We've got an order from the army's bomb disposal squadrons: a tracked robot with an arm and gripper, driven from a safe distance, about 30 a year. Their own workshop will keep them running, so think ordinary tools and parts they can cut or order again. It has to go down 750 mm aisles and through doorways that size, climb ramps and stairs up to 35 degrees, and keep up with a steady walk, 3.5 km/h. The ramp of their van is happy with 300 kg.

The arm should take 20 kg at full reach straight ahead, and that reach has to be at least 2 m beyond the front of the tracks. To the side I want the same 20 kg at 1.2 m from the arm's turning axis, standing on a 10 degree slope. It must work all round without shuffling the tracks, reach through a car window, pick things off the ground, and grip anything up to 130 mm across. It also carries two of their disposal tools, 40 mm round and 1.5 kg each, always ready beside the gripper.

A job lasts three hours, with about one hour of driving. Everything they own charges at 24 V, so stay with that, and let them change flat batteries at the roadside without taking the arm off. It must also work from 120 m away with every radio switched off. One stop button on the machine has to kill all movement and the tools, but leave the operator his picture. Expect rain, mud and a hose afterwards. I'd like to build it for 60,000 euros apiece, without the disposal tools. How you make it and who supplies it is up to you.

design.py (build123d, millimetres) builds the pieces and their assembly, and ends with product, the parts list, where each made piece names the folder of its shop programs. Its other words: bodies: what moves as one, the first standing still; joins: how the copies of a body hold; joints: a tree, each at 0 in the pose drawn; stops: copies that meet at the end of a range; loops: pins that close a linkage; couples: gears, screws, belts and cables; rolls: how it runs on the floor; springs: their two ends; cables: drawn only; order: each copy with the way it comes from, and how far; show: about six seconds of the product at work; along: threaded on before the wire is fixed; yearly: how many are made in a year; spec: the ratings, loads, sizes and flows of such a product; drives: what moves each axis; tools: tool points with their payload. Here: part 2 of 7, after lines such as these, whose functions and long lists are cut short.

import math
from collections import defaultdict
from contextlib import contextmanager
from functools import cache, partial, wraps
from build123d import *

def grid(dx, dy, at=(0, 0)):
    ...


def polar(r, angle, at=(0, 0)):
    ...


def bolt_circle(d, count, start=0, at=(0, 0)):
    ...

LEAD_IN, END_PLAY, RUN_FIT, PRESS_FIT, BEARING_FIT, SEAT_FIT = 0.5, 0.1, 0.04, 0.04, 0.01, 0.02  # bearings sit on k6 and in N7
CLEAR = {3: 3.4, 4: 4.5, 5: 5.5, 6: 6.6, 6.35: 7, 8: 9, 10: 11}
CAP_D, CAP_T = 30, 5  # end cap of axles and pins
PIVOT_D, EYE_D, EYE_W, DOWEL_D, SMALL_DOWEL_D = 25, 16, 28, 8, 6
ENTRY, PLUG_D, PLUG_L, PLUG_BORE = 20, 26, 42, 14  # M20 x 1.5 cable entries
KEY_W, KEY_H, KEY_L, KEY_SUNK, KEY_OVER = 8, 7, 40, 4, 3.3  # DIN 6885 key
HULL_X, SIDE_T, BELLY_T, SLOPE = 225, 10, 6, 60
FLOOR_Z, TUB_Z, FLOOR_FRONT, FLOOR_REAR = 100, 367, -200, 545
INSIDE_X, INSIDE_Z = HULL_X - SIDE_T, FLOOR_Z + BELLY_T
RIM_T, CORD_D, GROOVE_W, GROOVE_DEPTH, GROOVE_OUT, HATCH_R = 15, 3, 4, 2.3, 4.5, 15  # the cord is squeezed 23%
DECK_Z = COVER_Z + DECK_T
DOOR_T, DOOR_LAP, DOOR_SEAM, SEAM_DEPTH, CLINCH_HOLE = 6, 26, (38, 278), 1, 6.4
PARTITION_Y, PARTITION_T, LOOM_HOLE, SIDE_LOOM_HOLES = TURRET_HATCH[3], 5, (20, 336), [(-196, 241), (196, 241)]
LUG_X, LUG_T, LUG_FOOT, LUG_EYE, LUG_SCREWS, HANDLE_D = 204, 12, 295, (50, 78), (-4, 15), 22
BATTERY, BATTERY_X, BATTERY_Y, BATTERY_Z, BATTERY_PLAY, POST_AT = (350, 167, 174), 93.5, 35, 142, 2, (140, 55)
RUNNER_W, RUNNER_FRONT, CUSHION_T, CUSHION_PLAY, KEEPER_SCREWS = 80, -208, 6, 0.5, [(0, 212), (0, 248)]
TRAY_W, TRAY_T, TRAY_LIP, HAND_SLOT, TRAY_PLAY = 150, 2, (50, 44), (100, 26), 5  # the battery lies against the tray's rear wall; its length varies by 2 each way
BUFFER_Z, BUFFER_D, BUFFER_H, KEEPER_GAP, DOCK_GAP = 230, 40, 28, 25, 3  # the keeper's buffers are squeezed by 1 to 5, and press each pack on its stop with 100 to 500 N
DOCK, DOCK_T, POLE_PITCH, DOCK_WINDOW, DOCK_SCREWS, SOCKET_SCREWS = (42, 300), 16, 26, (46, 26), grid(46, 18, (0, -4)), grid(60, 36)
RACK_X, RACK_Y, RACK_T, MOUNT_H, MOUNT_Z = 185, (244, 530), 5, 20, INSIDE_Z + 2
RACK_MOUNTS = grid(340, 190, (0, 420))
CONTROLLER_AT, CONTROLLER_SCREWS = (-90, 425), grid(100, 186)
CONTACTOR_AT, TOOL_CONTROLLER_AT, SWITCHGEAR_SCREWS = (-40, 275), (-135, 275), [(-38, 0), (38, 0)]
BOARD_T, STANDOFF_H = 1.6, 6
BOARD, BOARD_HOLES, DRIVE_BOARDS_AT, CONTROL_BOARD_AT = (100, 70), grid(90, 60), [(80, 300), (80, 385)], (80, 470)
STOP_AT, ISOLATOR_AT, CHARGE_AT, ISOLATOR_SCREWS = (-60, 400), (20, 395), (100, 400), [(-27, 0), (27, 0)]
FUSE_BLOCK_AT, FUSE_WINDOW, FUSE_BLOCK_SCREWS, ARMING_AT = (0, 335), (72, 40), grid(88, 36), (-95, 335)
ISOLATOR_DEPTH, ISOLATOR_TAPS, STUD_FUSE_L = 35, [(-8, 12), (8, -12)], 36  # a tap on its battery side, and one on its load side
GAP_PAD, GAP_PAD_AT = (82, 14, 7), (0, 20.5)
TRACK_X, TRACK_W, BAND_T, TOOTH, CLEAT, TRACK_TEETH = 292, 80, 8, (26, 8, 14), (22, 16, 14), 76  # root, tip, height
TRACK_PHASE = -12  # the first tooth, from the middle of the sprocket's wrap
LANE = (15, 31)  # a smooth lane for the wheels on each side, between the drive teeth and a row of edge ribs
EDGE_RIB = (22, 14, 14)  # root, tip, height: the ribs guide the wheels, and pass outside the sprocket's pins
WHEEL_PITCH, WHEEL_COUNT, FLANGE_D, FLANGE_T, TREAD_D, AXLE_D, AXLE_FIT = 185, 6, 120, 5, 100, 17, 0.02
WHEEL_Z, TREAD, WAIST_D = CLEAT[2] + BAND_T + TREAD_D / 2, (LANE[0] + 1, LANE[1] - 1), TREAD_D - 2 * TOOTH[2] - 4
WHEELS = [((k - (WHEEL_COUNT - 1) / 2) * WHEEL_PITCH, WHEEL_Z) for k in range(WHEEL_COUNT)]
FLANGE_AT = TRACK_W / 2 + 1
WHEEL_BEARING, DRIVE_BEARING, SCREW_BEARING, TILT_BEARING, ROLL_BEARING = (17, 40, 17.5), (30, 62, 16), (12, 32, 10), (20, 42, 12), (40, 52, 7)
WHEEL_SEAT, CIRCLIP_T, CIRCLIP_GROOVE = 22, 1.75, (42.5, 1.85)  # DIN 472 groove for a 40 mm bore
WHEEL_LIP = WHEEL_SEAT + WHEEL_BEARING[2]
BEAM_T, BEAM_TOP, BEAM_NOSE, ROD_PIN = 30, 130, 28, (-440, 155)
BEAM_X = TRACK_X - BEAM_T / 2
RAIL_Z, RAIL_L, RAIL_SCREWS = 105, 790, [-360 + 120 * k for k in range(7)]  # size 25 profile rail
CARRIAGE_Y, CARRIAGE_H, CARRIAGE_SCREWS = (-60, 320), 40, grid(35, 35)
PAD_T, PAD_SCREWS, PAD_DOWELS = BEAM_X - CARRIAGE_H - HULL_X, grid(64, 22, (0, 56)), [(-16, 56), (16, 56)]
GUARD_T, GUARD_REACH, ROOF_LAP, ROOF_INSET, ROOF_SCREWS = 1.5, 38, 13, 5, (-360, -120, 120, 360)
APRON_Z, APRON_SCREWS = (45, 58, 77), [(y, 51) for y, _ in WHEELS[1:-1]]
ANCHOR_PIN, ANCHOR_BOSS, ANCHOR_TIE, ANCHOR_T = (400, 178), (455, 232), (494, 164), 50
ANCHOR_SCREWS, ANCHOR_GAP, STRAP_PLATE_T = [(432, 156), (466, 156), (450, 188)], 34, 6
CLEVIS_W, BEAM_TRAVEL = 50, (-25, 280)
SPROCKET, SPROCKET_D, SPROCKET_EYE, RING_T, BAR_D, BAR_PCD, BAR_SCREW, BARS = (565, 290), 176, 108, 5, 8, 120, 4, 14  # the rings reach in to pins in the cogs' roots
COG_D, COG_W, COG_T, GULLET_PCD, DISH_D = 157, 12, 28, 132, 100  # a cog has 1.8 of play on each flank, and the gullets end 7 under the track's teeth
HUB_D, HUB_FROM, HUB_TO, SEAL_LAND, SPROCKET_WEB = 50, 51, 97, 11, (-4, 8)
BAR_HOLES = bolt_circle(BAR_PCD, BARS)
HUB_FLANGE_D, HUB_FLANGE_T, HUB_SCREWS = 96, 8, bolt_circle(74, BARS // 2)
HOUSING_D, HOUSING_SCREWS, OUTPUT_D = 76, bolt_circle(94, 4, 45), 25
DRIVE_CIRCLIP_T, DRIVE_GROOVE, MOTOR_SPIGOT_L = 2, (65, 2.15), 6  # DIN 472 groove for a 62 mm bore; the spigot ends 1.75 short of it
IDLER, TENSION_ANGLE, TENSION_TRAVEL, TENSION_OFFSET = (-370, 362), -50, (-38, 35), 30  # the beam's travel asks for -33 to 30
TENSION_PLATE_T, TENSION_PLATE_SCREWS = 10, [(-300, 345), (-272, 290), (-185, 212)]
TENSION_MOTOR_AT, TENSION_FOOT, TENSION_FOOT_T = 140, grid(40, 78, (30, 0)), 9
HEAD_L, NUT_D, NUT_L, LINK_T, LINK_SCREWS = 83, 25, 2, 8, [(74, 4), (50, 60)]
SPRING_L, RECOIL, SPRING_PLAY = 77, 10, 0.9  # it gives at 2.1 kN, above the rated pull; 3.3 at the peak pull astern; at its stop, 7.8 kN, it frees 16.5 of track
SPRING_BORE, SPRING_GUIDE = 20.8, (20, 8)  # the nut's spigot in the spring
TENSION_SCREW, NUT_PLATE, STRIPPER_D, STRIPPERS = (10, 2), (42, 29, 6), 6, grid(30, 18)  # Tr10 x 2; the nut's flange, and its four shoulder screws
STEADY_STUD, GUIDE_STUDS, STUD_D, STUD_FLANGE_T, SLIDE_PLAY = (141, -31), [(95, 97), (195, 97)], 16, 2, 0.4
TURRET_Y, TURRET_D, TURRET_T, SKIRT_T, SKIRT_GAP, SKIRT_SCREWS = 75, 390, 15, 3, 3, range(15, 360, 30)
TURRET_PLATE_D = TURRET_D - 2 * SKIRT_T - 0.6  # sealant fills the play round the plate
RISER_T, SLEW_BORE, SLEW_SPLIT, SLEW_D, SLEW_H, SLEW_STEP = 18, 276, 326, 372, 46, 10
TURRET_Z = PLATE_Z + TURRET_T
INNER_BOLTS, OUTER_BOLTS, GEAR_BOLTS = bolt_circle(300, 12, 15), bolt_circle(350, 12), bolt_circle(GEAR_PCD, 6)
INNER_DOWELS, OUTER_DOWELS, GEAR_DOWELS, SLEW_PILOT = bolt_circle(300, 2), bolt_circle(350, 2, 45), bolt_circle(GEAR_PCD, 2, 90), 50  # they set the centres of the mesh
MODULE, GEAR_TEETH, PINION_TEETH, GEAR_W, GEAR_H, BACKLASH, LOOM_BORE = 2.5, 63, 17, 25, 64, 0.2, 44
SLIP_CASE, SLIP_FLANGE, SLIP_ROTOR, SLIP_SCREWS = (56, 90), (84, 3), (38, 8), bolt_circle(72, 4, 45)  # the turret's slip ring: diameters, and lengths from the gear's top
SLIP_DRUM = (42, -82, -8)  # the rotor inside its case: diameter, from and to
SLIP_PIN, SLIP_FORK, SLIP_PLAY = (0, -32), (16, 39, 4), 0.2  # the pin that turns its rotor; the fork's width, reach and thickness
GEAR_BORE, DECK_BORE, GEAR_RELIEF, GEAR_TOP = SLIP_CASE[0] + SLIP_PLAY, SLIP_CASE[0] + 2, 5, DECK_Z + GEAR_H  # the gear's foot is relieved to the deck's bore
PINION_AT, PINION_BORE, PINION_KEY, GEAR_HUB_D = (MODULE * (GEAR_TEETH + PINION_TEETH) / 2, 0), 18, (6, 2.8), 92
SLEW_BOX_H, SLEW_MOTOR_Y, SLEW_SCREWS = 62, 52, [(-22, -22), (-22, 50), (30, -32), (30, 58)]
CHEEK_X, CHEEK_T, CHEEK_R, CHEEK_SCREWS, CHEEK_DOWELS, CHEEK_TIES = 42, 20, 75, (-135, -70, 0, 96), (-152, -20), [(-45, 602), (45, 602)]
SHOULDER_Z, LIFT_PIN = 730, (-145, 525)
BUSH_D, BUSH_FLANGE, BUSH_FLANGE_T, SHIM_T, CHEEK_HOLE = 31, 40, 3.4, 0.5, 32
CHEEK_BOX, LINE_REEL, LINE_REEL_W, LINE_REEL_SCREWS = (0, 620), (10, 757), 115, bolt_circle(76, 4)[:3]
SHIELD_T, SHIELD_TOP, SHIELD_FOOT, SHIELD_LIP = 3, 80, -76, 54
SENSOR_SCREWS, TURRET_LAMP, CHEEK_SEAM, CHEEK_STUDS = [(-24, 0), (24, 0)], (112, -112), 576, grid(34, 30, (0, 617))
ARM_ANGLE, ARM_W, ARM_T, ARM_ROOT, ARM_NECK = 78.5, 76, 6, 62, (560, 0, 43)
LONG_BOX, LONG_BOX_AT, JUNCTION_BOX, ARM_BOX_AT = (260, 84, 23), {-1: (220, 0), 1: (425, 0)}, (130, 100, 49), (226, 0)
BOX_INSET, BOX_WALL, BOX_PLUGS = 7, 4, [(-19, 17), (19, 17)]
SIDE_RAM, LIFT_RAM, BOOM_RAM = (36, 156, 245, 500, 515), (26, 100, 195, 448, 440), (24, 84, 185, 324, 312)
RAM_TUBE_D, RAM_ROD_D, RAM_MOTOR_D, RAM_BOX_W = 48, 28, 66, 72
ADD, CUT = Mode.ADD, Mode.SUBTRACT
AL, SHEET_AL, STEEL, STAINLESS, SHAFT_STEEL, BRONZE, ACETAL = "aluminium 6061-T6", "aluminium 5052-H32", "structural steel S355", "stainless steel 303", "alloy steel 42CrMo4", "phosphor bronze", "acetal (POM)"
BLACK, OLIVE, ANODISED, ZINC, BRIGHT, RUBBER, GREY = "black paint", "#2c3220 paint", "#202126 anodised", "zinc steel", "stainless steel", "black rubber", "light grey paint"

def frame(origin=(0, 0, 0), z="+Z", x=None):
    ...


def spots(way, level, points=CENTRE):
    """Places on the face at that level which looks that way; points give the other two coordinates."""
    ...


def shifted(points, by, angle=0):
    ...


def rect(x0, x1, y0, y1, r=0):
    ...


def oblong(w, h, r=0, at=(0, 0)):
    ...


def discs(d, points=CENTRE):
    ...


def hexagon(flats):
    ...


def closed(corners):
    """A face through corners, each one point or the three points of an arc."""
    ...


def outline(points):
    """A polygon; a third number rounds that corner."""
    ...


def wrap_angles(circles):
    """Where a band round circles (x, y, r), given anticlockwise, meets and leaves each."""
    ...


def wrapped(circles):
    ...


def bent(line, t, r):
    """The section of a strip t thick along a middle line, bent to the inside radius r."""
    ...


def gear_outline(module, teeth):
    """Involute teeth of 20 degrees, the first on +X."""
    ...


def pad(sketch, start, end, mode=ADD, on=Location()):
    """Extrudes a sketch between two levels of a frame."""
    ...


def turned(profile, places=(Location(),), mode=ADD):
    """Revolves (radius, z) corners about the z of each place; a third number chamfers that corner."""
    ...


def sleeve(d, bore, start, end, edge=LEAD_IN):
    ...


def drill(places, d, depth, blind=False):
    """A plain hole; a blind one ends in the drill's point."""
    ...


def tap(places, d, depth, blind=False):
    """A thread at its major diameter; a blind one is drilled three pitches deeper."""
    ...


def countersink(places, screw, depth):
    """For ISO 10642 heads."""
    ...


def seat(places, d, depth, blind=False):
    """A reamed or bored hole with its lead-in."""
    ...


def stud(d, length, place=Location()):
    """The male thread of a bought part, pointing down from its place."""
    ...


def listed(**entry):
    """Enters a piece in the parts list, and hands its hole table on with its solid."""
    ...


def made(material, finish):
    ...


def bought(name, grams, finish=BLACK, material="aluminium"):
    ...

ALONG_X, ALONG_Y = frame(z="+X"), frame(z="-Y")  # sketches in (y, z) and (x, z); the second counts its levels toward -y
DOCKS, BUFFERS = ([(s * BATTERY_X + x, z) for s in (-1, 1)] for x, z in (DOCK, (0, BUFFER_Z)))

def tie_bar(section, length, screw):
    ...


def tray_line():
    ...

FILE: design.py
@made(SHEET_AL, "aluminium")
def make_battery_tray():
    """Carries a battery and its plug, and is drawn out by the hand slot in its lip."""
    (x, y), (length, width) = tray_line()[0], HAND_SLOT
    with BuildPart() as p:
        pad(bent(tray_line(), TRAY_T, 1.5 * TRAY_T), -TRAY_W / 2, TRAY_W / 2)
        pad(key_outline(width, length), -TRAY_T, TRAY_T, CUT, Pos(x + 12 + width / 2, y) * ALONG_Y)
        countersink(spots("-X", BATTERY[0] / 2, [(z - BATTERY_Z, x) for x, z in shifted(DOCK_SCREWS, DOCK)]), 3, TRAY_T)
    return p.part


@made(SHEET_AL, OLIVE)
def make_battery_runner():
    with BuildPart() as p:
        pad(rect(-RUNNER_W / 2, RUNNER_W / 2, RUNNER_FRONT, PARTITION_Y, 5), 0, BELLY_T)
    return p.part


@made(AL, "aluminium")
def make_battery_keeper():
    with BuildPart() as p:
        pad(rect(-BATTERY_X - 22, BATTERY_X + 22, KEEPER_SCREWS[0][1] - 16, KEEPER_SCREWS[1][1] + 16, 8), 0, BELLY_T)
        tap(spots("-Z", 0, BUFFERS), 8, BELLY_T)
        drill(spots("+Z", BELLY_T, KEEPER_SCREWS), CLEAR[6], BELLY_T)
    return p.part


@bought("star knob screw M6 x 20, 32 across", 21, "black plastic", "stainless steel")
def make_keeper_knob():
    with BuildPart() as p:
        pad(discs(14), 0, 10)
        pad(discs(32) - discs(10, bolt_circle(36, 6)), 10, 20)
        stud(6, 20)
    return p.part


SWITCHGEAR_HOLES = shifted(CONTROLLER_SCREWS, CONTROLLER_AT) + shifted(SWITCHGEAR_SCREWS, CONTACTOR_AT) + shifted(SWITCHGEAR_SCREWS, TOOL_CONTROLLER_AT)


@made(SHEET_AL, "aluminium")
def make_electronics_tray():
    face = partial(spots, "+Z", RACK_T)
    with BuildPart() as p:
        pad(rect(-RACK_X, RACK_X, *RACK_Y, 15), 0, RACK_T)
        drill(face(RACK_MOUNTS), CLEAR[6], RACK_T)
        tap(face(SWITCHGEAR_HOLES), 4, RACK_T)
        tap(face([q for at in DRIVE_BOARDS_AT + [CONTROL_BOARD_AT] for q in shifted(BOARD_HOLES, at)]), 3, RACK_T)
    return p.part


@bought("weld stud M6 x 8 with a 24 mm flange, aluminium", 3, "aluminium")
def make_weld_stud():  # leaves no hole in the hull's floor
    with BuildPart() as p:
        pad(discs(24), 0, MOUNT_Z - INSIDE_Z)
        stud(6, 8)
    return p.part


@bought("anti-vibration bobbin mount 20 x 20, M6 female both ends", 18, RUBBER, "steel")
def make_tray_mount():
    with BuildPart() as p:
        sleeve(20, 0, 0, MOUNT_H)
        tap(spots("+Z", MOUNT_H) + spots("-Z", 0), 6, 9)
    return p.part


@bought("dual brushless traction motor controller 24 V, 2 x 180 A peak, with brake outputs, encoder inputs and a safe torque off input", 1600, "aluminium")
def make_traction_controller():
    with BuildPart() as p:
        pad(oblong(124, 200, 4), 0, 5)
        pad(oblong(124, 170, 4), 5, 48)
        for k in range(-4, 5):
            pad(oblong(6, 170, at=(12 * k, 0)), 38, 48, CUT)
        drill(spots("+Z", 5, CONTROLLER_SCREWS), CLEAR[4], 5)
    return p.part


def switchgear(width, height):
    with BuildPart() as p:
        pad(oblong(88, width, 4), 0, 5)
        pad(oblong(60, width, 4), 5, height)
        pad(discs(10, [(-18, 0), (18, 0)]), height, height + 14)
        drill(spots("+Z", 5, SWITCHGEAR_SCREWS), CLEAR[4], 5)
    return p.part


@bought("sealed main contactor 300 A, coil 24 V 5 W", 450, "black plastic", "plastic")
def make_contactor():
    return switchgear(52, 60)


@bought("certified two-channel controller for disposal tools, 24 V 5 W, isolated outputs that are shorted while its supply is off, RS-485, potted", 200, "black plastic", "plastic")
def make_tool_controller():
    return switchgear(44, 28)


@bought("bulkhead blade fuse block 32 V with snap lid, two feeds and minus bar: 2 x 30 A, 2 x 25 A, 10 A, 4 x 3 A, IP67", 190, "black plastic", "plastic")
def make_fuse_block():
    with BuildPart() as p:
        pad(oblong(100, 52, 5), 0, 5)
        pad(oblong(FUSE_WINDOW[0] - 1, FUSE_WINDOW[1] - 1, 4), -30, 0)
        pad(oblong(76, 46, 5), 5, 24)
        drill(spots("+Z", 5, FUSE_BLOCK_SCREWS), CLEAR[4], 5)
    return p.part


@bought("self-adhesive thermal gap pad 82 x 14 x 7, 5 W/m K, silicone", 24, "grey rubber", "silicone")
def make_gap_pad():  # leads the bridges' heat into the box or tray, 1 K a watt
    with BuildPart() as p:
        pad(oblong(*GAP_PAD[:2]), 0, GAP_PAD[2])
    return p.part


def bare_board():
    with BuildPart() as p:
        pad(oblong(*BOARD), 0, BOARD_T)
        drill(spots("+Z", BOARD_T, BOARD_HOLES), 3.2, BOARD_T)
    return p.part


@made("FR4", "green plastic")
def make_drive_board():
    return bare_board()


@made("FR4", "green plastic")
def make_control_board():
    return bare_board()


def hex_spacer(flats, height, screw, stud_length):
    with BuildPart() as p:
        pad(hexagon(flats), 0, height)
        stud(screw, stud_length)
        tap(spots("+Z", height), screw, 0.85 * height)
    return p.part


@bought("hex standoff M3 x 6, male-female", 1, "brass", "brass")
def make_standoff():
    return hex_spacer(5.5, STANDOFF_H, 3, BOX_WALL)


@bought("hex standoff M6 x 25, male-female, stainless", 14, BRIGHT, "stainless steel")
def make_keeper_standoff():
    return hex_spacer(10, KEEPER_GAP, 6, 8)


@bought("hex standoff M10 x 25, male-female", 50, "blackened steel", "steel")
def make_lamp_standoff():
    return hex_spacer(19, 25, 10, 13)


@bought("emergency stop switch 24 V 6 A, three positively opening contacts, latching mushroom button, IP67", 45, "#d03a1e plastic", "plastic")
def make_stop_button():
    with BuildPart() as p:
        turned([(0, 0), (16, 0), (16, 10), (10, 10), (10, 16), (24, 16), (24, 30, 5), (0, 30)])
        stud(ENTRY, 14)
        pad(discs(17), -40, -14)
    return p.part


@bought("key switch 24 V 4 A, key free only when off, IP67", 50, BRIGHT, "stainless steel")
def make_arming_switch():
    with BuildPart() as p:
        sleeve(26, 0, 0, 6, 1)
        pad(oblong(3, 20, 1), 6, 28)
        stud(ENTRY, 14)
        pad(discs(17), -36, -14)
    return p.part


@bought("battery isolator switch 24 V 300 A with key, IP67", 170, "#d03a1e plastic", "plastic")
def make_isolator():
    with BuildPart() as p:
        pad(oblong(68, 48, 12), 0, 5)
        pad(discs(38), -ISOLATOR_DEPTH, 22)
        tap(spots("-Z", -ISOLATOR_DEPTH, ISOLATOR_TAPS), 5, 10)
        pad(oblong(8, 44, 3), 22, 38)
        drill(spots("+Z", 5, ISOLATOR_SCREWS), CLEAR[5], 5)
    return p.part


@bought("bolt-down fuse 30 A 32 V in an insulating holder, with M5 bolt", 14, "red plastic", "plastic")
def make_stud_fuse():
    """Guards a thin lead where it leaves the battery rail; the lead leaves along +Y."""
    with BuildPart() as p:
        pad(rect(-7, 7, -5, STUD_FUSE_L, 3), 0, 12)
        stud(5, 8)
    return p.part


@bought("charging socket 24 V 20 A with fuse and cap, IP67", 45, "#55583f paint")
def make_charging_socket():
    with BuildPart() as p:
        sleeve(30, 0, 0, 22, 1)
        stud(ENTRY, 20)
    return p.part


# ---------------------------------------------------------------- traction
TRACTION = "brushless traction geared motor 24 V 1500 W 4000 rpm, bevel gearbox 30:1, spring-applied brake, encoder"
KEY_AT, KEY_RUN_OUT = (-42, HUB_TO - END_PLAY - KEY_L / 2), (0, 5)  # the outer keyseat is open to the shaft's end, where the hub washer shuts it


def keyway(bore, width=KEY_W, over=KEY_OVER):
    return rect(0, bore / 2 + over, -width / 2, width / 2)


@bought(TRACTION, 11500, material="steel")
def make_traction_motor():
    with BuildPart() as p:
        pad(wrapped([(0, 0, 63), (-55, 48, 10), (-55, -48, 10)]), -122, -SIDE_T)
        pad(discs(DRIVE_BEARING[1] - 2 * RUN_FIT), -SIDE_T, MOTOR_SPIGOT_L - SIDE_T)
        turned([(0, 65), (54, 65), (54, 205, 3), (46, 205), (46, 236, 2), (28, 236), (28, 252, 2), (0, 252)], spots("-X", 0, [(0, -67)]))
        pad(discs(42), -85, 0, CUT)
        tap(spots("+Z", -SIDE_T, HOUSING_SCREWS), 8, 18)
    return p.part


@bought(TRACTION, 500, "steel", "steel")
def make_traction_output():
    with BuildPart() as p:
        sleeve(41.9, OUTPUT_D, -84.9, -8)
        pad(keyway(OUTPUT_D), -85, 0, CUT)
    return p.part


@made(AL, ANODISED)
def make_drive_housing():  # reaches into the sprocket, so that its bearings stand 35 apart
    r, bore = HOUSING_D / 2, (DRIVE_BEARING[1] - SEAT_FIT) / 2
    with BuildPart() as p:
        turned([(bore, 1 - SIDE_T, LEAD_IN), (r, 1 - SIDE_T, LEAD_IN), (r, 0), (56, 0), (56, 10, 1), (r, 10), (r, HUB_FROM + 10, 2), (21, HUB_FROM + 10), (21, HUB_FROM + 7), (26, HUB_FROM + 7), (26, HUB_FROM, LEAD_IN), (bore, HUB_FROM)])
        pad(discs(DRIVE_GROOVE[0]), -END_PLAY - DRIVE_GROOVE[1], -END_PLAY, CUT)
        drill(spots("+Z", 10, HOUSING_SCREWS), CLEAR[8], 10)
    return p.part


@made(STAINLESS, BRIGHT)
def make_drive_spacer():
    return spacer(38, DRIVE_BEARING[0] + 0.2, HUB_FROM - 2 * DRIVE_BEARING[2])


@made(AL, "aluminium")
def make_drive_sleeve():  # between the outer rings, faced to the length of the spacer between the inner ones
    return spacer(DRIVE_BEARING[1] - 0.2, 52, HUB_FROM - 2 * DRIVE_BEARING[2])

@listed(bought="circlip DIN 472 62 x 2", grams=12, finish="blackened steel", material="spring steel", flexible=True)
def make_drive_circlip():  # shuts both bearings in their housing with 0.25 of end play
    return open_ring(DRIVE_GROOVE[0], 56, DRIVE_CIRCLIP_T, 14)


@bought("double-lip shaft seal 40 x 52 x 7, NBR", 12, RUBBER, "rubber NBR")
def make_shaft_seal():
    with BuildPart() as p:
        turned([(26, 0), (26, 7), (20, 7), (20, 2), (22, 2), (22, 4), (24, 4), (24, 0)])
    return p.part


@made(SHAFT_STEEL, "steel")
def make_drive_shaft():  # 30 k6
    small, large, end = (OUTPUT_D - RUN_FIT) / 2, (DRIVE_BEARING[0] + BEARING_FIT) / 2, HUB_TO - 1
    with BuildPart() as p:
        turned([(0, -70), (small, -70, 1), (small, -8), (18, -8), (18, 0), (large, 0), (large, end, 1), (0, end)])
        tap(spots("+Z", end), 10, 22, blind=True)
        for z, d, run_out in zip(KEY_AT, (OUTPUT_D, DRIVE_BEARING[0]), KEY_RUN_OUT):
            pad(key_outline(KEY_W, KEY_L + run_out), d / 2 - KEY_SUNK, d, CUT, Pos(0, 0, z + run_out / 2) * ALONG_X)
    return p.part


def key_outline(width, length):
    return wrapped([(0, s * (length - width) / 2, width / 2) for s in (-1, 1)])


@bought("parallel key DIN 6885 A 8 x 7 x 40", 17, "steel", "steel")
def make_drive_key():
    with BuildPart() as p:
        pad(key_outline(KEY_W, KEY_L), 0, KEY_H)
    return p.part


@made("steel C45", "blackened steel")
def make_sprocket_hub():
    bore, pilot, web = (DRIVE_BEARING[0] + RUN_FIT) / 2, (HUB_D - 0.15) / 2, TRACK_X - HULL_X + SPROCKET_WEB[1]
    with BuildPart() as p:
        turned([(bore, HUB_FROM, LEAD_IN), (20, HUB_FROM, 1), (20, HUB_FROM + SEAL_LAND), (pilot, HUB_FROM + SEAL_LAND, 1), (pilot, web), (HUB_FLANGE_D / 2, web, LEAD_IN),
                (HUB_FLANGE_D / 2, web + HUB_FLANGE_T, 1), (pilot, web + HUB_FLANGE_T), (pilot, HUB_TO, 1), (bore, HUB_TO, LEAD_IN)])
        pad(keyway(DRIVE_BEARING[0]), HUB_FROM, HUB_TO, CUT)
        drill(spots("-Z", web, HUB_SCREWS), CLEAR[8], HUB_FLANGE_T)
    return p.part


@made(AL, ANODISED)
def make_sprocket():
    """The middle plate of the wheel, dished on both sides. Its cogs take the track's teeth, and each carries a pin of the cage."""
    r, pitch = COG_W / 2, 360 / BARS
    foot, span = polar(GULLET_PCD / 2, pitch / 2)
    tip = [(COG_D / 2 - r, -r), (COG_D / 2, 0), (COG_D / 2 - r, r)]
    gullet = [(foot, r), polar(GULLET_PCD / 2 - span + r, pitch / 2), *shifted([(foot, -r)], (0, 0), pitch)]
    inboard, outboard = SPROCKET_WEB
    with BuildPart() as p:
        pad(closed([shifted(arc, (0, 0), k * pitch) for k in range(BARS) for arc in (tip, gullet)]), -COG_T / 2, COG_T / 2)
        pad(discs(DISH_D), -COG_T / 2, inboard, CUT)
        pad(discs(DISH_D), outboard, COG_T / 2, CUT)
        seat(spots("+Z", outboard), HUB_D, outboard - inboard)
        tap(spots("+Z", outboard, HUB_SCREWS), 8, outboard - inboard)
        drill(spots("+Z", COG_T / 2, BAR_HOLES), BAR_D + 0.1, COG_T)
    return p.part


@made(STAINLESS, BRIGHT)
def make_sprocket_pin():
    with BuildPart() as p:
        sleeve(BAR_D, 0, -FLANGE_AT, FLANGE_AT)
        tap(spots("+Z", FLANGE_AT) + spots("-Z", -FLANGE_AT), BAR_SCREW, 10, blind=True)
    return p.part


@made(AL, ANODISED)
def make_sprocket_ring():
    with BuildPart() as p:
        pad(discs(SPROCKET_D) - discs(SPROCKET_EYE), 0, RING_T)
        countersink(spots("+Z", RING_T, BAR_HOLES), BAR_SCREW, RING_T)
    return p.part


@made(STAINLESS, BRIGHT)
def make_hub_washer():
    with BuildPart() as p:
        sleeve(42, CLEAR[10], 0, CAP_T)
    return p.part


def track_circles(out):
    """The corners of the track, that far outside the band's inner face."""
    r = TREAD_D / 2 + out
    return [(*SPROCKET, COG_D / 2 + out), (*IDLER, r), (*WHEELS[0], r), (*WHEELS[-1], r)]


def track_stations():
    """Place and outward angle of each tooth on the band's middle line."""
    circles = track_circles(BAND_T / 2)
    angles, runs = wrap_angles(circles), []
    for c, (a, b), after in zip(circles, angles, circles[1:] + circles[:1]):
        runs += [(math.radians(b - a) * c[2], c, a, True), (math.dist(polar(c[2], b, c), polar(after[2], b, after)), c, b, False)]
    total, stations = sum(run[0] for run in runs), []
    for k in range(TRACK_TEETH):
        s = (runs[0][0] / 2 + TRACK_PHASE + k * total / TRACK_TEETH) % total
        for length, c, a, curved in runs:
            if s <= length:
                a += math.degrees(s / c[2]) * curved
                stations.append((polar(0 if curved else s, a + 90, polar(c[2], a, c)), a))
                break
            s -= length
    return stations


@bought("endless rubber track 80 wide, 76 fabric-faced drive teeth of 90 Shore A at 37, with wound aramid tension cords, 30 kN breaking load", 4250, "#34342f rubber", "rubber NR")
def make_track():
    def rib(size, way):
        root, tip, top = size[0] / 2, size[1] / 2, way * (BAND_T / 2 + size[2])
        return [(0, -root), (top, -tip, 3), (top, tip, 3), (0, root)][::way]

    with BuildPart() as p:
        band, stations = wrapped(track_circles(BAND_T)) - wrapped(track_circles(0)), track_stations()
        teeth, ribs = ([outline(shifted(rib(size, -1), *at)) for at in stations] for size in (TOOTH, EDGE_RIB))
        cleats = [outline(shifted(rib(CLEAT, 1), *at)) for at in stations[::2]]
        pad(band + ribs + cleats, -TRACK_W / 2, TRACK_W / 2)
        pad(wrapped(track_circles(0)), -LANE[1], LANE[1], CUT)
        pad(Sketch() + teeth, -LANE[0], LANE[0])
    return p.part


# ---------------------------------------------------------------- wheel beams and tensioners
@made(AL, ANODISED)
def make_wheel_beam():
    with BuildPart() as p:
        bar = wrapped([(*WHEELS[0], BEAM_NOSE), (*WHEELS[-1], BEAM_NOSE), (WHEELS[-1][0] - 22, BEAM_TOP - 12, 12), (ROD_PIN[0], BEAM_TOP - 12, 12)])
        lug = wrapped([(*WHEELS[0], BEAM_NOSE), (ROD_PIN[0], WHEEL_Z, EYE_D), (*ROD_PIN, EYE_D)])
        root = rect(ROD_PIN[0], ROD_PIN[0] + EYE_D + 12, WHEEL_Z, BEAM_TOP + 12) - discs(24, [(ROD_PIN[0] + EYE_D + 12, BEAM_TOP + 12)])
        pad(bar + lug + root, -BEAM_T / 2, BEAM_T / 2)
        seat(spots("+Z", BEAM_T / 2, WHEELS), AXLE_D, BEAM_T)
        seat(spots("+Z", BEAM_T / 2, [ROD_PIN]), EYE_D, BEAM_T)
        tap(spots("+Z", BEAM_T / 2, [(y, RAIL_Z) for y in RAIL_SCREWS]), 6, BEAM_T)
        roof = [(y, s * (BEAM_T / 2 - ROOF_INSET)) for y in ROOF_SCREWS for s in (-1, 1)]
        tap(spots("+Y", BEAM_TOP, roof) + spots("+Z", BEAM_T / 2, APRON_SCREWS) + spots("-Z", -BEAM_T / 2, APRON_SCREWS), 4, 10, blind=True)
    return p.part


@made(AL, ANODISED)
def make_road_wheel():
    """Its tread runs in a lane of the track, and its waist clears the edge teeth. The bearing lies between a lip and a circlip."""
    bore, tread, eye, face = (WHEEL_BEARING[1] - SEAT_FIT) / 2, TREAD_D / 2, CAP_D / 2 + 1, FLANGE_AT + FLANGE_T
    with BuildPart() as p:
        turned([(bore, TREAD[0], LEAD_IN), (tread, TREAD[0], 1), (tread, TREAD[1]), (WAIST_D / 2, TREAD[1]), (WAIST_D / 2, FLANGE_AT), (FLANGE_D / 2, FLANGE_AT, 1), (FLANGE_D / 2, face, 1),
                (eye, face, LEAD_IN), (eye, WHEEL_LIP), (bore, WHEEL_LIP)])
        pad(discs(CIRCLIP_GROOVE[0]), WHEEL_SEAT - CIRCLIP_GROOVE[1], WHEEL_SEAT, CUT)
        drill(spots("+Z", face, bolt_circle(54, 6)), 7, face - TREAD[0])
    return p.part


def open_ring(d, bore, t, gap):
    with BuildPart() as p:
        pad(discs(d) - discs(bore) - rect(0, d, -gap / 2, gap / 2), -t, 0)
    return p.part


@listed(bought="circlip DIN 472 40 x 1.75, stainless", grams=5, finish=BRIGHT, material="stainless spring steel", flexible=True)
def make_wheel_circlip():
    return open_ring(CIRCLIP_GROOVE[0], 35, CIRCLIP_T, 10)


@made(STAINLESS, BRIGHT)
def make_wheel_spacer():
    return spacer(23, AXLE_D + 0.2, WHEEL_SEAT - BEAM_T / 2)


@made(STAINLESS, BRIGHT)
def make_wheel_cap():
    """Clamps the bearing's inner ring and its spacer to the beam."""
    top = FLANGE_AT + CAP_T
    with BuildPart() as p:
        turned([(0, WHEEL_LIP), (11.5, WHEEL_LIP), (11.5, FLANGE_AT), (CAP_D / 2, FLANGE_AT, LEAD_IN), (CAP_D / 2, top, LEAD_IN), (0, top)])
        countersink(spots("+Z", top), 6, top - WHEEL_LIP)
    return p.part


def pin(d, start, end, head=None):
    """A pin tapped for an end cap at its top, with a head (diameter, height) or a second cap below."""
    with BuildPart() as p:
        foot = [(0, start - head[1]), (head[0] / 2, start - head[1], LEAD_IN), (head[0] / 2, start), (d / 2, start)] if head else [(0, start), (d / 2, start, LEAD_IN)]
        turned([*foot, (d / 2, end, LEAD_IN), (0, end)])
        tap(spots("+Z", end) + ([] if head else spots("-Z", start)), 6, 13, blind=True)
    return p.part


@made(SHAFT_STEEL, ZINC)
def make_stub_axle():
    return pin(AXLE_D - AXLE_FIT, -BEAM_T / 2, WHEEL_LIP - 0.5, (23, 4))


@made(SHAFT_STEEL, ZINC)
def make_through_axle():
    return pin(AXLE_D - AXLE_FIT, 0.5 - WHEEL_LIP, WHEEL_LIP - 0.5)


@made(STAINLESS, BRIGHT)
def make_end_cap():
    with BuildPart() as p:
        sleeve(CAP_D, 0, 0, CAP_T)
        countersink(spots("+Z", CAP_T), 6, CAP_T)
    return p.part


GUIDE = "stainless profile rail guide, size 25, 790 long, two carriages with double seals and metal scrapers"


@bought(GUIDE, 2550, "blackened steel", "stainless steel")
def make_guide_rail():
    with BuildPart() as p:
        half = [(11.5, 0), (11.5, 8), (8.5, 11), (8.5, 14), (11.5, 17), (11.5, 22)]
        pad(outline(half + [(-y, z) for y, z in half[::-1]]), -RAIL_L / 2, RAIL_L / 2, on=ALONG_X)
        with Locations(*spots("+Z", 22, [(x, 0) for x in RAIL_SCREWS])):
            CounterBoreHole(3.5, 5.5, 9)
    return p.part


@bought(GUIDE, 510, "blackened steel", "stainless steel")
def make_guide_carriage():
    with BuildPart() as p:
        pad(oblong(84, 48, 2), 5.5, CARRIAGE_H)
        half = [(11.55, 0), (11.55, 8.05), (8.55, 11.05), (8.55, 13.95), (11.55, 16.95), (11.55, 22.05)]
        pad(outline(half + [(-y, z) for y, z in half[::-1]]), -42, 42, CUT, ALONG_X)
        tap(spots("+Z", CARRIAGE_H, CARRIAGE_SCREWS), 6, 10)
    return p.part


@bought("closure cap for a size 25 rail", 1, "black plastic", "plastic")
def make_rail_cap():
    return spacer(11 + PRESS_FIT, 0, 2.5)


@made(SHEET_AL, ANODISED)
def make_rail_roof():  # sheds what falls from the upper run of the track
    with BuildPart() as p:
        pad(rect(-GUARD_REACH, ROOF_LAP, -RAIL_L / 2, RAIL_L / 2, 3), 0, GUARD_T)
        drill(spots("+Z", GUARD_T, [(ROOF_INSET, y) for y in ROOF_SCREWS]), CLEAR[4], GUARD_T)
    return p.part


def apron_line():
    return list(zip((GUARD_T / 2, GUARD_T / 2, GUARD_REACH - 1), APRON_Z))


@made(SHEET_AL, ANODISED)
def make_rail_apron():
    """Screens the rail from the lower run of the track. Its X points inboard from the beam."""
    with BuildPart() as p:
        pad(bent(apron_line(), GUARD_T, 2 * GUARD_T), -RAIL_L / 2, RAIL_L / 2)
        drill(spots("-X", 0, [(z, y) for y, z in APRON_SCREWS]), CLEAR[4], GUARD_T)
    return p.part


@made(AL, ANODISED)
def make_carriage_pad():
    with BuildPart() as p:
        pad(outline([(-28, -28, 6), (28, -28, 6), (28, 20, 12), (43, 35, 6), (43, 78, 6), (-43, 78, 6), (-43, 35, 6), (-28, 20, 12)]), 0, PAD_T)
        countersink(spots("-Z", 0, CARRIAGE_SCREWS), 6, PAD_T)
        drill(spots("+Z", PAD_T, PAD_SCREWS), CLEAR[8], PAD_T)
        seat(spots("+Z", PAD_T, PAD_DOWELS), SMALL_DOWEL_D, PAD_T)
    return p.part


@made(AL, ANODISED)
def make_anchor_block():
    face = partial(spots, "+Z", ANCHOR_T)
    with BuildPart() as p:
        pad(wrapped([(*ANCHOR_PIN, 19), (425, 154, 14), (*ANCHOR_TIE, 16), (*ANCHOR_BOSS, 33)]), 0, ANCHOR_T)
        seat(face([ANCHOR_PIN]), EYE_D, ANCHOR_T)
        drill(face(ANCHOR_SCREWS + [ANCHOR_TIE]), CLEAR[10], ANCHOR_T)
    return p.part


@made(SHAFT_STEEL, ZINC)
def make_anchor_pin():  # goes in either way round
    return pin(EYE_D + PRESS_FIT, 0, ANCHOR_T + ANCHOR_GAP + STRAP_PLATE_T)


@made(STEEL, "brass")
def make_anchor_strap():
    with BuildPart() as p:
        pad(wrapped([(*ANCHOR_PIN, 16), (*ANCHOR_TIE, 14)]), 0, STRAP_PLATE_T)
        seat(spots("+Z", STRAP_PLATE_T, [ANCHOR_PIN]), EYE_D + 0.2, STRAP_PLATE_T)
        drill(spots("+Z", STRAP_PLATE_T, [ANCHOR_TIE]), CLEAR[10], STRAP_PLATE_T)
    return p.part


def spacer(d, bore, length):
    with BuildPart() as p:
        sleeve(d, bore, 0, length)
    return p.part


@made(AL, ANODISED)
def make_anchor_spacer():
    return spacer(24, CLEAR[10], ANCHOR_GAP)


@made(SHAFT_STEEL, ZINC)
def make_clevis_pin():
    return pin(EYE_D - RUN_FIT, -CLEVIS_W / 2 - END_PLAY, CLEVIS_W / 2 + END_PLAY, (23, 3))


def eye_bore(d, width, relief):
    r, end = d / 2, width / 2
    turned([(0, -end), (r + relief, -end), (r, relief - end), (r, end - relief), (r + relief, end), (0, end)], mode=CUT)


def ram_case(sizes, eye, eye_width, offset, roll=0, relief=LEAD_IN):
    """A screw actuator along X from its rear eye, with its motor beside the tube."""
    gear_from, gear_to, motor_to, tube_to, _ = sizes
    half, axis = RAM_BOX_W / 2, Rot(roll, 0, 0) * ALONG_X
    with BuildPart() as p:
        pad(wrapped([(0, 0, eye / 2 + 8), (gear_from, 0, eye / 2 + 8)]), -eye_width / 2, eye_width / 2)
        casing = lambda g: outline([(-29 - g, -half - g, 10), (offset + half + g, -half - g, 30), (offset + half + g, half + g, 30), (-29 - g, half + g, 10)])
        pad(casing(-1), gear_from, gear_to, on=axis)
        for seam in (gear_from + 2, (gear_from + gear_to) / 2 - 2, gear_to - 6):
            pad(casing(0.5), seam, seam + 4, on=axis)
        pad(rect(27, 33, -half - 1, half + 1, 1), gear_from + 1, gear_to - 1, on=axis)
        heads = [(x, y) for x in (gear_from + 12, gear_to - 12) for y in (-14, 18, 42, offset)]
        pad(discs(6, heads), -half - 0.5, half + 0.5, on=Rot(roll, 0, 0))
        r = RAM_MOTOR_D / 2
        turned([(0, gear_to), (r - 1, gear_to), (r - 1, motor_to - 16), (r, motor_to - 16), (r, motor_to - 4, 3), (12, motor_to - 4), (12, motor_to, 1), (0, motor_to)], [axis * Pos(offset, 0)])
        r = RAM_TUBE_D / 2
        turned([(0, gear_to), (r - 1, gear_to), (r - 1, tube_to - 14), (r, tube_to - 14), (r, tube_to, 2), (0, tube_to)], [axis])
        pad(discs(RAM_ROD_D + 0.1), gear_from + 6, tube_to, CUT, axis)
        eye_bore(eye + 0.1, eye_width, relief)
    return p.part


def ram_rod(sizes, eye, eye_width, fork=0, relief=LEAD_IN):
    """An actuator's rod along -X from its eye or fork."""
    with BuildPart() as p:
        pad(discs(RAM_ROD_D), -sizes[4], -eye / 2 - 9, on=ALONG_X)
        r = eye / 2 + 8
        pad(wrapped([(0, 0, r), (-40, 11, 4), (-40, -11, 4)] if fork else [(0, 0, r), (1 - r, 12, 3), (1 - r, -12, 3)]), -eye_width / 2, eye_width / 2)
        if fork:
            pad(rect(-30, r, -r, r), -fork / 2, fork / 2, CUT)
        eye_bore(eye + 0.02, eye_width, relief)
    return p.part


SIDE_UNIT = "linear actuator 24 V 150 W, 6 kN, stroke 305, 20:1, self-locking screw, potentiometer, end switches, IP66"
LIFT_UNIT = "short-build linear actuator 24 V 200 W, 10 kN, stroke 360, 20:1, ball screw, holding brake, end switches, IP66"
BOOM_UNIT = "short-build linear actuator 24 V 200 W, 10 kN, stroke 250, 20:1, ball screw, holding brake, potentiometer, end switches, IP66"


@bought(SIDE_UNIT, 4600)
def make_side_actuator():
    return ram_case(SIDE_RAM, EYE_D, ANCHOR_GAP - 2 * END_PLAY, 72)


@bought(SIDE_UNIT, 1200, "chrome", "stainless steel")
def make_side_rod():
    return ram_rod(SIDE_RAM, EYE_D, CLEVIS_W, BEAM_T + 4 * END_PLAY)


def on_tensioner(points):
    return shifted(points, IDLER, TENSION_ANGLE)


TENSION_FOOT_HOLES = on_tensioner(shifted(TENSION_FOOT, (TENSION_MOTOR_AT, TENSION_OFFSET)))
TENSIONER = "lead screw geared motor 24 V 60 W, self-locking Tr10 x 2 screw with flanged bronze nut, holds 8 kN, multi-turn potentiometer, end switches, IP66"


def tensioner_plate(way, level):
    face = partial(spots, way, level)
    with BuildPart() as p:
        pad(outline([(-332, 238, 20), (-290, 186, 20), (-178, 186, 10), (-132, 254, 20), (-218, TUB_Z - 1, 10), (-332, TUB_Z - 1, 5)]), 0, TENSION_PLATE_T)
        countersink(face(TENSION_PLATE_SCREWS), 8, TENSION_PLATE_T)
        seat(face(on_tensioner(GUIDE_STUDS)), STUD_D, TENSION_PLATE_T)
        tap(face(TENSION_FOOT_HOLES + on_tensioner([STEADY_STUD])), 6, TENSION_PLATE_T)
    return p.part


@made(AL, BLACK)
def make_left_tensioner_plate():
    return tensioner_plate("+Z", TENSION_PLATE_T)


@made(AL, BLACK)
def make_right_tensioner_plate():
    return tensioner_plate("-Z", 0)


@bought(TENSIONER, 1500)
def make_tensioner_motor():
    foot = HULL_X + TENSION_PLATE_T - TRACK_X
    with BuildPart() as p:
        pad(rect(0, 60, -47, 47, 6), foot, foot + TENSION_FOOT_T)
        pad(outline([(-34, foot), (34, foot), (34, 36, 12), (-34, 36, 12)]), 0, 18, on=ALONG_X)
        turned([(0, 18), (33, 18), (33, 90, 4), (12, 90), (12, 94, 1), (0, 94)], [ALONG_X])
        pad(discs(TENSION_SCREW[0] + 0.1), 0, 15, CUT, ALONG_X)
        drill(spots("+Z", foot + TENSION_FOOT_T, TENSION_FOOT), CLEAR[6], TENSION_FOOT_T)
    return p.part


@bought(TENSIONER, 70, BRIGHT, "stainless steel")
def make_tensioner_screw():
    with BuildPart() as p:
        sleeve(TENSION_SCREW[0], 0, -104, 14.9)
    return p.part


@bought(TENSIONER, 125, "bronze", "bronze")
def make_tensioner_nut():
    """Its flange slides on four shoulder screws, which hold the spring's preload and keep it from turning; it ends the recoil on the idler head."""
    under = NUT_L + RECOIL
    top = under + NUT_PLATE[2]
    with BuildPart() as p:
        sleeve(NUT_D + SPRING_PLAY - 0.2, 0, 0, top)
        sleeve(SPRING_GUIDE[0], 0, -SPRING_GUIDE[1], top)
        pad(oblong(*NUT_PLATE[:2], 4), under, top)
        drill(spots("+Z", top), TENSION_SCREW[0] + 0.1, top + SPRING_GUIDE[1])
        drill(spots("+Z", top, STRIPPERS), CLEAR[STRIPPER_D], NUT_PLATE[2])
    return p.part


@bought("shoulder screw ISO 7379 6 x 16, M5, 12.9", 7, "blackened steel", "steel")
def make_stripper_screw():
    r, shoulder = STRIPPER_D / 2, RECOIL + NUT_PLATE[2]
    with BuildPart() as p:
        turned([(0, 0), (r, 0), (r, shoulder), (5, shoulder), (5, shoulder + 4.5, LEAD_IN), (0, shoulder + 4.5)])
        pad(hexagon(3), shoulder + 2, shoulder + 4.5, CUT)
        stud(5, 9.5)
    return p.part


@bought("friction ring spring 25 x 20.8, 9 kN, 26 elements, 80.6 free, 15.6 travel, 577 N/mm", 85, "blackened steel", "spring steel")
def make_recoil_spring():  # packed in grease
    return spacer(NUT_D, SPRING_BORE, SPRING_L)


@made(AL, ANODISED)
def make_idler_head():
    with BuildPart() as p:
        pad(wrapped([(0, 0, BEAM_NOSE), (HEAD_L - 4, -6, 4), (HEAD_L - 4, TENSION_OFFSET + NUT_PLATE[0] / 2, 4), (*LINK_SCREWS[1], 13), (HEAD_L - NUT_L - SPRING_L + 2, TENSION_OFFSET + 9, 8)]), -BEAM_T / 2, BEAM_T / 2)
        seat(spots("+Z", BEAM_T / 2), AXLE_D, BEAM_T)
        tap(spots("+X", HEAD_L, shifted(STRIPPERS, (TENSION_OFFSET, 0))), 5, 11, blind=True)
        tap(spots("+Z", BEAM_T / 2, LINK_SCREWS), 10, BEAM_T)
        drill(spots("+X", HEAD_L, [(TENSION_OFFSET, 0)]), 13, HEAD_L + 20)
        seat(spots("+X", HEAD_L, [(TENSION_OFFSET, 0)]), NUT_D + SPRING_PLAY, NUT_L + SPRING_L, blind=True)
    return p.part


def slotted_link(corners, studs, play):
    pad(outline(corners), 0, LINK_T)
    for x, y in studs:
        ends = (x - TENSION_TRAVEL[1] + play / 2, x - TENSION_TRAVEL[0] - play / 2)
        pad(wrapped([(end, y, (STUD_D + play) / 2) for end in ends]), 0, LINK_T, CUT)


@made(STEEL, "blackened steel")
def make_steady_link():  # narrowed to clear the track with the beam astern
    with BuildPart() as p:
        slotted_link([(54, -40, 8), (180, -57, 8), (200, -38, 8), (200, -15, 8), (90, -15, 4), (90, 46, 4), (52, 77, 10), (36, 66, 8), (54, 20, 20)], [STEADY_STUD], 2 * SLIDE_PLAY)
        drill(spots("+Z", LINK_T, LINK_SCREWS), CLEAR[10], LINK_T)
    return p.part


def guide_link(way, level):
    with BuildPart() as p:
        slotted_link([(66, -10, 10), (94, -10, 10), (100, 80, 10), (252, 80, 15), (252, 114, 15), (42, 114, 15), (33, 54, 15)], GUIDE_STUDS, SLIDE_PLAY)
        countersink(spots(way, level, LINK_SCREWS), 10, LINK_T)
    return p.part


@made(STEEL, "#a9a586 paint")
def make_left_guide_link():
    return guide_link("-Z", 0)


@made(STEEL, "#a9a586 paint")
def make_right_guide_link():
    return guide_link("+Z", LINK_T)


PLATE_X = HULL_X + TENSION_PLATE_T
STEADY_L, GUIDE_L = BEAM_X + SLIDE_PLAY / 2 - PLATE_X, STUD_FLANGE_T + LINK_T + SLIDE_PLAY
GUIDE_X = PLATE_X + STUD_FLANGE_T + SLIDE_PLAY / 2


@made(BRONZE, "bronze")
def make_steady_stud():
    neck, r = STEADY_L - LINK_T - SLIDE_PLAY, (STUD_D - RUN_FIT) / 2
    with BuildPart() as p:
        turned([(CLEAR[6] / 2, 0), (12, 0, LEAD_IN), (12, neck), (r, neck), (r, STEADY_L, LEAD_IN), (CLEAR[6] / 2, STEADY_L)])
    return p.part


@made(BRONZE, "bronze")
def make_guide_stud():
    foot, r = 1 - TENSION_PLATE_T, (STUD_D - RUN_FIT) / 2
    with BuildPart() as p:
        turned([(CLEAR[6] / 2, foot), (r, foot, LEAD_IN), (r, 0), (13, 0), (13, STUD_FLANGE_T), (r, STUD_FLANGE_T), (r, GUIDE_L, LEAD_IN), (CLEAR[6] / 2, GUIDE_L)])
    return p.part


@made(AL, ANODISED)
def make_link_spacer():
    return spacer(24, CLEAR[10], BEAM_X - 2 * LINK_T - GUIDE_X)


# ---------------------------------------------------------------- turret
SLEWING = "sealed four-point slewing ring bearing 276 x 372 x 56"
SLEW_UNIT = "worm geared motor 24 V 100 W, 400:1, self-locking, absolute multi-turn encoder, IP66"
TURRET_SLIP_RING = "slip ring 56 x 98 with 84 mm flange, drive fork and potted leads, six ways 30 A and 18 gold ways 5 A for data and video, IP65"


@made(AL, ANODISED)
def make_ring_riser():
    with BuildPart() as p:
        pad(discs(SLEW_SPLIT + 6) - discs(SLEW_BORE - 8), 0, RISER_T)
        drill(spots("+Z", RISER_T, INNER_BOLTS), CLEAR[10], RISER_T)
        seat(spots("+Z", RISER_T, INNER_DOWELS), DOWEL_D, RISER_T)
    return p.part


@bought(SLEWING, 8000, "steel", "steel")
def make_slewing_inner_ring():
    with BuildPart() as p:
        sleeve(SLEW_SPLIT - 0.1, SLEW_BORE, 0, SLEW_H, 1)
        tap(spots("-Z", 0, INNER_BOLTS), 10, 20)
        seat(spots("-Z", 0, INNER_DOWELS), DOWEL_D, 14, blind=True)
    return p.part


@bought(SLEWING, 8600, "steel", "steel")
def make_slewing_outer_ring():
    with BuildPart() as p:
        sleeve(SLEW_D, SLEW_SPLIT + 0.1, SLEW_STEP, SLEW_STEP + SLEW_H, 1)
        tap(spots("+Z", SLEW_STEP + SLEW_H, OUTER_BOLTS), 8, 20)
        seat(spots("+Z", SLEW_STEP + SLEW_H, OUTER_DOWELS), DOWEL_D, 14, blind=True)
    return p.part


@made(SHAFT_STEEL, "blackened steel")
def make_slew_gear():
    with BuildPart() as p:
        pad(gear_outline(MODULE, GEAR_TEETH), GEAR_H - GEAR_W, GEAR_H)
        pad(discs(GEAR_HUB_D), 0, GEAR_H - GEAR_W)
        seat(spots("+Z", GEAR_H), GEAR_BORE, GEAR_H)
        pad(discs(DECK_BORE), 0, GEAR_RELIEF, CUT)
        tap(spots("+Z", GEAR_H, SLIP_SCREWS), 4, 11, blind=True)
        tap(spots("-Z", 0, GEAR_BOLTS), 8, 18, blind=True)
        seat(spots("-Z", 0, GEAR_DOWELS), DOWEL_D, 18, blind=True)
        drill(spots("+Z", GEAR_H, bolt_circle(116, 12)), 20, GEAR_W)
    return p.part


@bought(TURRET_SLIP_RING, 310, ANODISED)
def make_turret_slip_ring_stator():
    """Hangs by its flange in the slew gear's bore; the hull's looms leave its lower end."""
    (d, length), (flange, t), (drum, low, high) = SLIP_CASE, SLIP_FLANGE, SLIP_DRUM
    with BuildPart() as p:
        turned([(0, -length), (d / 2, -length, 1), (d / 2, 0), (flange / 2, 0), (flange / 2, t), (0, t)])
        pad(discs(drum + END_PLAY), low - END_PLAY, high + END_PLAY, CUT)
        pad(discs(SLIP_ROTOR[0] + END_PLAY), high, t, CUT)
        countersink(spots("+Z", t, SLIP_SCREWS), 4, t)
    return p.part

@bought(TURRET_SLIP_RING, 250, "aluminium")
def make_turret_slip_ring_rotor():
    """A pin in the turret plate turns it by its fork, so that neither its leads nor its bearings are strained."""
    (d, top), (drum, low, high), (width, reach, t), slot = SLIP_ROTOR, SLIP_DRUM, SLIP_FORK, SMALL_DOWEL_D + SLIP_PLAY
    with BuildPart() as p:
        pad(discs(drum), low, high)
        pad(discs(d), high, top)
        pad(rect(-width / 2, width / 2, -reach, 0, 2) - wrapped([(0, y, slot / 2) for y in (SLIP_PIN[1] + 2, -reach)]), top - t, top)
    return p.part


@made(SHAFT_STEEL, "blackened steel")
def make_slew_pinion():
    with BuildPart() as p:
        pad(gear_outline(MODULE, PINION_TEETH), 0, GEAR_W + 2)
        pad(discs(PINION_BORE) + keyway(PINION_BORE, *PINION_KEY), 0, GEAR_W + 2, CUT)
    return p.part


PINION_Z = DECK_Z + GEAR_H - GEAR_W - 1


@bought(SLEW_UNIT, 3400)
def make_slew_motor():
    with BuildPart() as p:
        casing = outline([(-36, -28, 4), (-18, -46, 4), (40, -46, 4), (64, -22, 4), (64, 46, 4), (28, 82, 4), (-36, 82, 4)])
        pad(casing, 0, SLEW_BOX_H)
        chamfer(p.edges().group_by(Axis.Z)[-1], 2)
        pad(casing - Face(casing.wire().offset_2d(-1)), SLEW_BOX_H - 12, SLEW_BOX_H - 11, CUT)  # the lid's seam
        pad(discs(7, [(-8, -38), (54, -18), (54, 40), (-26, 73), (14, 73)]), SLEW_BOX_H, SLEW_BOX_H + 2)
        pad(discs(56, [(SLEW_MOTOR_Y, 31)]), -170, -36, on=ALONG_X)
        pad(outline([(SLEW_MOTOR_Y - 34, 1), (SLEW_MOTOR_Y + 34, 1), (SLEW_MOTOR_Y + 34, 70, 30), (SLEW_MOTOR_Y - 34, 70, 30)]), -240, -166, on=ALONG_X)
        pad(discs(SLEW_PILOT - RUN_FIT), -5, 0)
        pad(discs(25.1), -5, 30, CUT)
        drill(spots("+Z", SLEW_BOX_H, SLEW_SCREWS), CLEAR[6], SLEW_BOX_H)
    return p.part


@bought(SLEW_UNIT, 260, "steel", "steel")
def make_slew_shaft():
    end, r = PINION_Z - TURRET_Z, (PINION_BORE - RUN_FIT) / 2
    with BuildPart() as p:
        turned([(0, end + 0.5), (r, end + 0.5, LEAD_IN), (r, end + GEAR_W + 2), (12.5, end + GEAR_W + 2), (12.5, 29.9), (0, 29.9)])
        pad(keyway(PINION_BORE, PINION_KEY[0] - RUN_FIT, PINION_KEY[1] - 0.3), end + 3, end + GEAR_W)
        tap(spots("-Z", end + 0.5), 6, 14)
    return p.part


CHEEK_FEET, CHEEK_PINS = ([(s * (CHEEK_X + CHEEK_T / 2), y) for s in (-1, 1) for y in row] for row in (CHEEK_SCREWS, CHEEK_DOWELS))
SKIRT_H = TURRET_Z - DECK_Z - SKIRT_GAP


def skirt_screws(r, top):
    return [Rot(0, 0, a) * frame((r, 0, top - TURRET_T / 2), "+X") for a in SKIRT_SCREWS]


@made(AL, BLACK)
def make_turret_plate():
    face = partial(spots, "+Z", TURRET_T)
    with BuildPart() as p:
        pad(discs(TURRET_PLATE_D) - discs(LOOM_BORE), 0, TURRET_T)
        seat(face([PINION_AT]), SLEW_PILOT, TURRET_T)
        seat(face(OUTER_DOWELS + CHEEK_PINS), DOWEL_D, TURRET_T)
        seat(face([SLIP_PIN]), SMALL_DOWEL_D, TURRET_T)
        tap(skirt_screws(TURRET_PLATE_D / 2, TURRET_T), 4, 8, blind=True)
        drill(face(OUTER_BOLTS + CHEEK_FEET), CLEAR[8], TURRET_T)
        tap(face(shifted(SLEW_SCREWS, PINION_AT)), 6, TURRET_T)
        tap(face([TURRET_LAMP]), 10, TURRET_T)
    return p.part


@made(SHEET_AL, BLACK)
def make_turret_skirt():
    with BuildPart() as p:
        pad(discs(TURRET_D) - discs(TURRET_D - 2 * SKIRT_T), 0, SKIRT_H)
        drill(skirt_screws(TURRET_D / 2, SKIRT_H), CLEAR[4], SKIRT_T + 1)
    return p.part


def box_screws(size, at=(0, 0), angle=0):
    return shifted(grid(size[0] - 2 * BOX_INSET, size[1] - 2 * BOX_INSET), at, angle)


def turret_cheek():
    toe, arch, face = LIFT_PIN[0] - 22, TURRET_Z + 62, partial(spots, "+Z", CHEEK_T)
    pad(outline([(toe, TURRET_Z), (SLEW_MOTOR_Y - 30, TURRET_Z), (SLEW_MOTOR_Y - 30, arch, 29), (SLEW_MOTOR_Y + 30, arch, 29), (SLEW_MOTOR_Y + 30, TURRET_Z), (110, TURRET_Z), (110, arch - 10, 20), (CHEEK_R, arch + 25, 20),
                 (CHEEK_R, SHOULDER_Z + CHEEK_R, CHEEK_R), (-CHEEK_R, SHOULDER_Z + CHEEK_R, CHEEK_R), (-CHEEK_R, LIFT_PIN[1] + 2, 12), (toe, LIFT_PIN[1] + 28, 21)]), 0, CHEEK_T)
    seat(face([(0, SHOULDER_Z)]), BUSH_D, CHEEK_T)
    seat(face([LIFT_PIN]), PIVOT_D, CHEEK_T)
    drill(face(CHEEK_TIES), CLEAR[10], CHEEK_T)
    tap(spots("-Y", TURRET_Z, [(y, CHEEK_T / 2) for y in CHEEK_SCREWS]), 8, 18, blind=True)
    seat(spots("-Y", TURRET_Z, [(y, CHEEK_T / 2) for y in CHEEK_DOWELS]), DOWEL_D, 13, blind=True)


@made(AL, BLACK)
def make_left_cheek():
    with BuildPart() as p:
        turret_cheek()
        pad(wrapped([(s * (CHEEK_R - 5), CHEEK_SEAM, GROOVE_W / 2) for s in (-1, 1)]), CHEEK_T - SEAM_DEPTH, CHEEK_T, CUT)
        tap(spots("+Z", CHEEK_T, CHEEK_STUDS), 4, 10, blind=True)  # takes an accessory; screws blank it
    return p.part


@made(AL, BLACK)
def make_right_cheek():
    face = partial(spots, "-Z", 0)
    with BuildPart() as p:
        turret_cheek()
        drill(face([CHEEK_BOX]), CHEEK_HOLE, CHEEK_T)
        tap(face(box_screws(JUNCTION_BOX, CHEEK_BOX) + shifted(SENSOR_SCREWS, (0, SHOULDER_Z))), 4, 9, blind=True)
        tap(face(shifted(LINE_REEL_SCREWS, LINE_REEL)), 6, CHEEK_T)
    return p.part


@made(AL, BLACK)
def make_cheek_tie():
    return tie_bar(discs(HANDLE_D), 2 * CHEEK_X, 10)


@made(BRONZE, "bronze")
def make_pivot_bush():  # each pair is reamed to 25 H8 in line, once it is pressed in and the cheeks are pinned
    r, bore = (BUSH_D + PRESS_FIT) / 2, (PIVOT_D + PRESS_FIT) / 2
    with BuildPart() as p:
        turned([(bore, -BUSH_FLANGE_T, LEAD_IN), (BUSH_FLANGE / 2, -BUSH_FLANGE_T, LEAD_IN), (BUSH_FLANGE / 2, 0), (r, 0), (r, CHEEK_T - 0.5, LEAD_IN), (bore, CHEEK_T - 0.5, LEAD_IN)])
    return p.part


@bought("shim ring DIN 988 25 x 35 x 0.5, stainless", 2, BRIGHT, "stainless steel")
def make_pivot_shim():  # picked from 0.1 to 1 to suit the welded arm
    with BuildPart() as p:
        pad(discs(35) - discs(PIVOT_D + 0.1), 0, SHIM_T)
    return p.part


@made(STAINLESS, BRIGHT)
def make_shoulder_pin():  # 25 f7
    """A countersunk screw through the arm's boss into its cross hole keeps it from turning and from walking out."""
    end = CHEEK_X + CHEEK_T - 0.5
    with BuildPart() as p:
        sleeve(PIVOT_D - RUN_FIT, 0, -end, end, 1)
        pad(discs(10.1), end - 3, end, CUT)
        tap(spots("-X", -PIVOT_D / 2), 8, PIVOT_D)
    return p.part


@made(SHAFT_STEEL, ZINC)
def make_lift_pin():
    return pin(PIVOT_D - RUN_FIT, -CHEEK_X - CHEEK_T, CHEEK_X + CHEEK_T, (CAP_D, 4))


@made(SHAFT_STEEL, ZINC)
def make_elbow_pin():
    return pin(PIVOT_D - RUN_FIT, -ARM_W / 2, ARM_W / 2, (CAP_D, 4))


@bought("contactless absolute angle sensor 5 V, IP67", 25, "black plastic", "plastic")
def make_angle_sensor():
    with BuildPart() as p:
        pad(wrapped([(*at, 6) for at in SENSOR_SCREWS]), 0, 4)
        pad(discs(30), 0, 14)
        drill(spots("+Z", 4, SENSOR_SCREWS), CLEAR[4], 4)
    return p.part


@bought("enclosed spring-return cable reel 160 mm, four cores, with slip ring", 1900, material="plastic")
def make_line_reel():
    w = LINE_REEL_W
    with BuildPart() as p:
        turned([(0, 0), (60, 0), (60, 18), (82, 18), (82, 24), (66, 24), (66, 58), (69, 58, 2), (69, w - 4, 3), (50, w - 4), (50, w, 1), (14, w), (14, w + 10, 2), (0, w + 10)])
        sensor = (LINE_REEL[0], SHOULDER_Z - LINE_REEL[1])
        pad(oblong(64, 34, 6, sensor) + rect(sensor[0] - 8, sensor[0] + 8, -70, sensor[1]), 0, 16, CUT)
        drill(spots("+Z", w, LINE_REEL_SCREWS), CLEAR[6], w)
    return p.part


@bought("LED work lamp 24 V 10 W, M10 stud, IP67", 380, "#3b414b paint")
def make_work_lamp():
    with BuildPart() as p:
        pad(outline([(-34, 10, 3), (34, 10, 3), (34, 78, 26), (-34, 78, 26)]), -28, 28, on=ALONG_X)
        pad(oblong(44, 34, 5, (0, 33)), 32, 34, CUT, ALONG_Y)
        pad(discs(26), 0, 10)
        stud(10, 10)
    return p.part


def shield_line():
    face = LINE_REEL_W + SHIELD_T / 2
    return [(SHIELD_FOOT, SHIELD_LIP), (SHIELD_FOOT, face), (SHIELD_TOP, face), (SHIELD_TOP, SHIELD_LIP)]
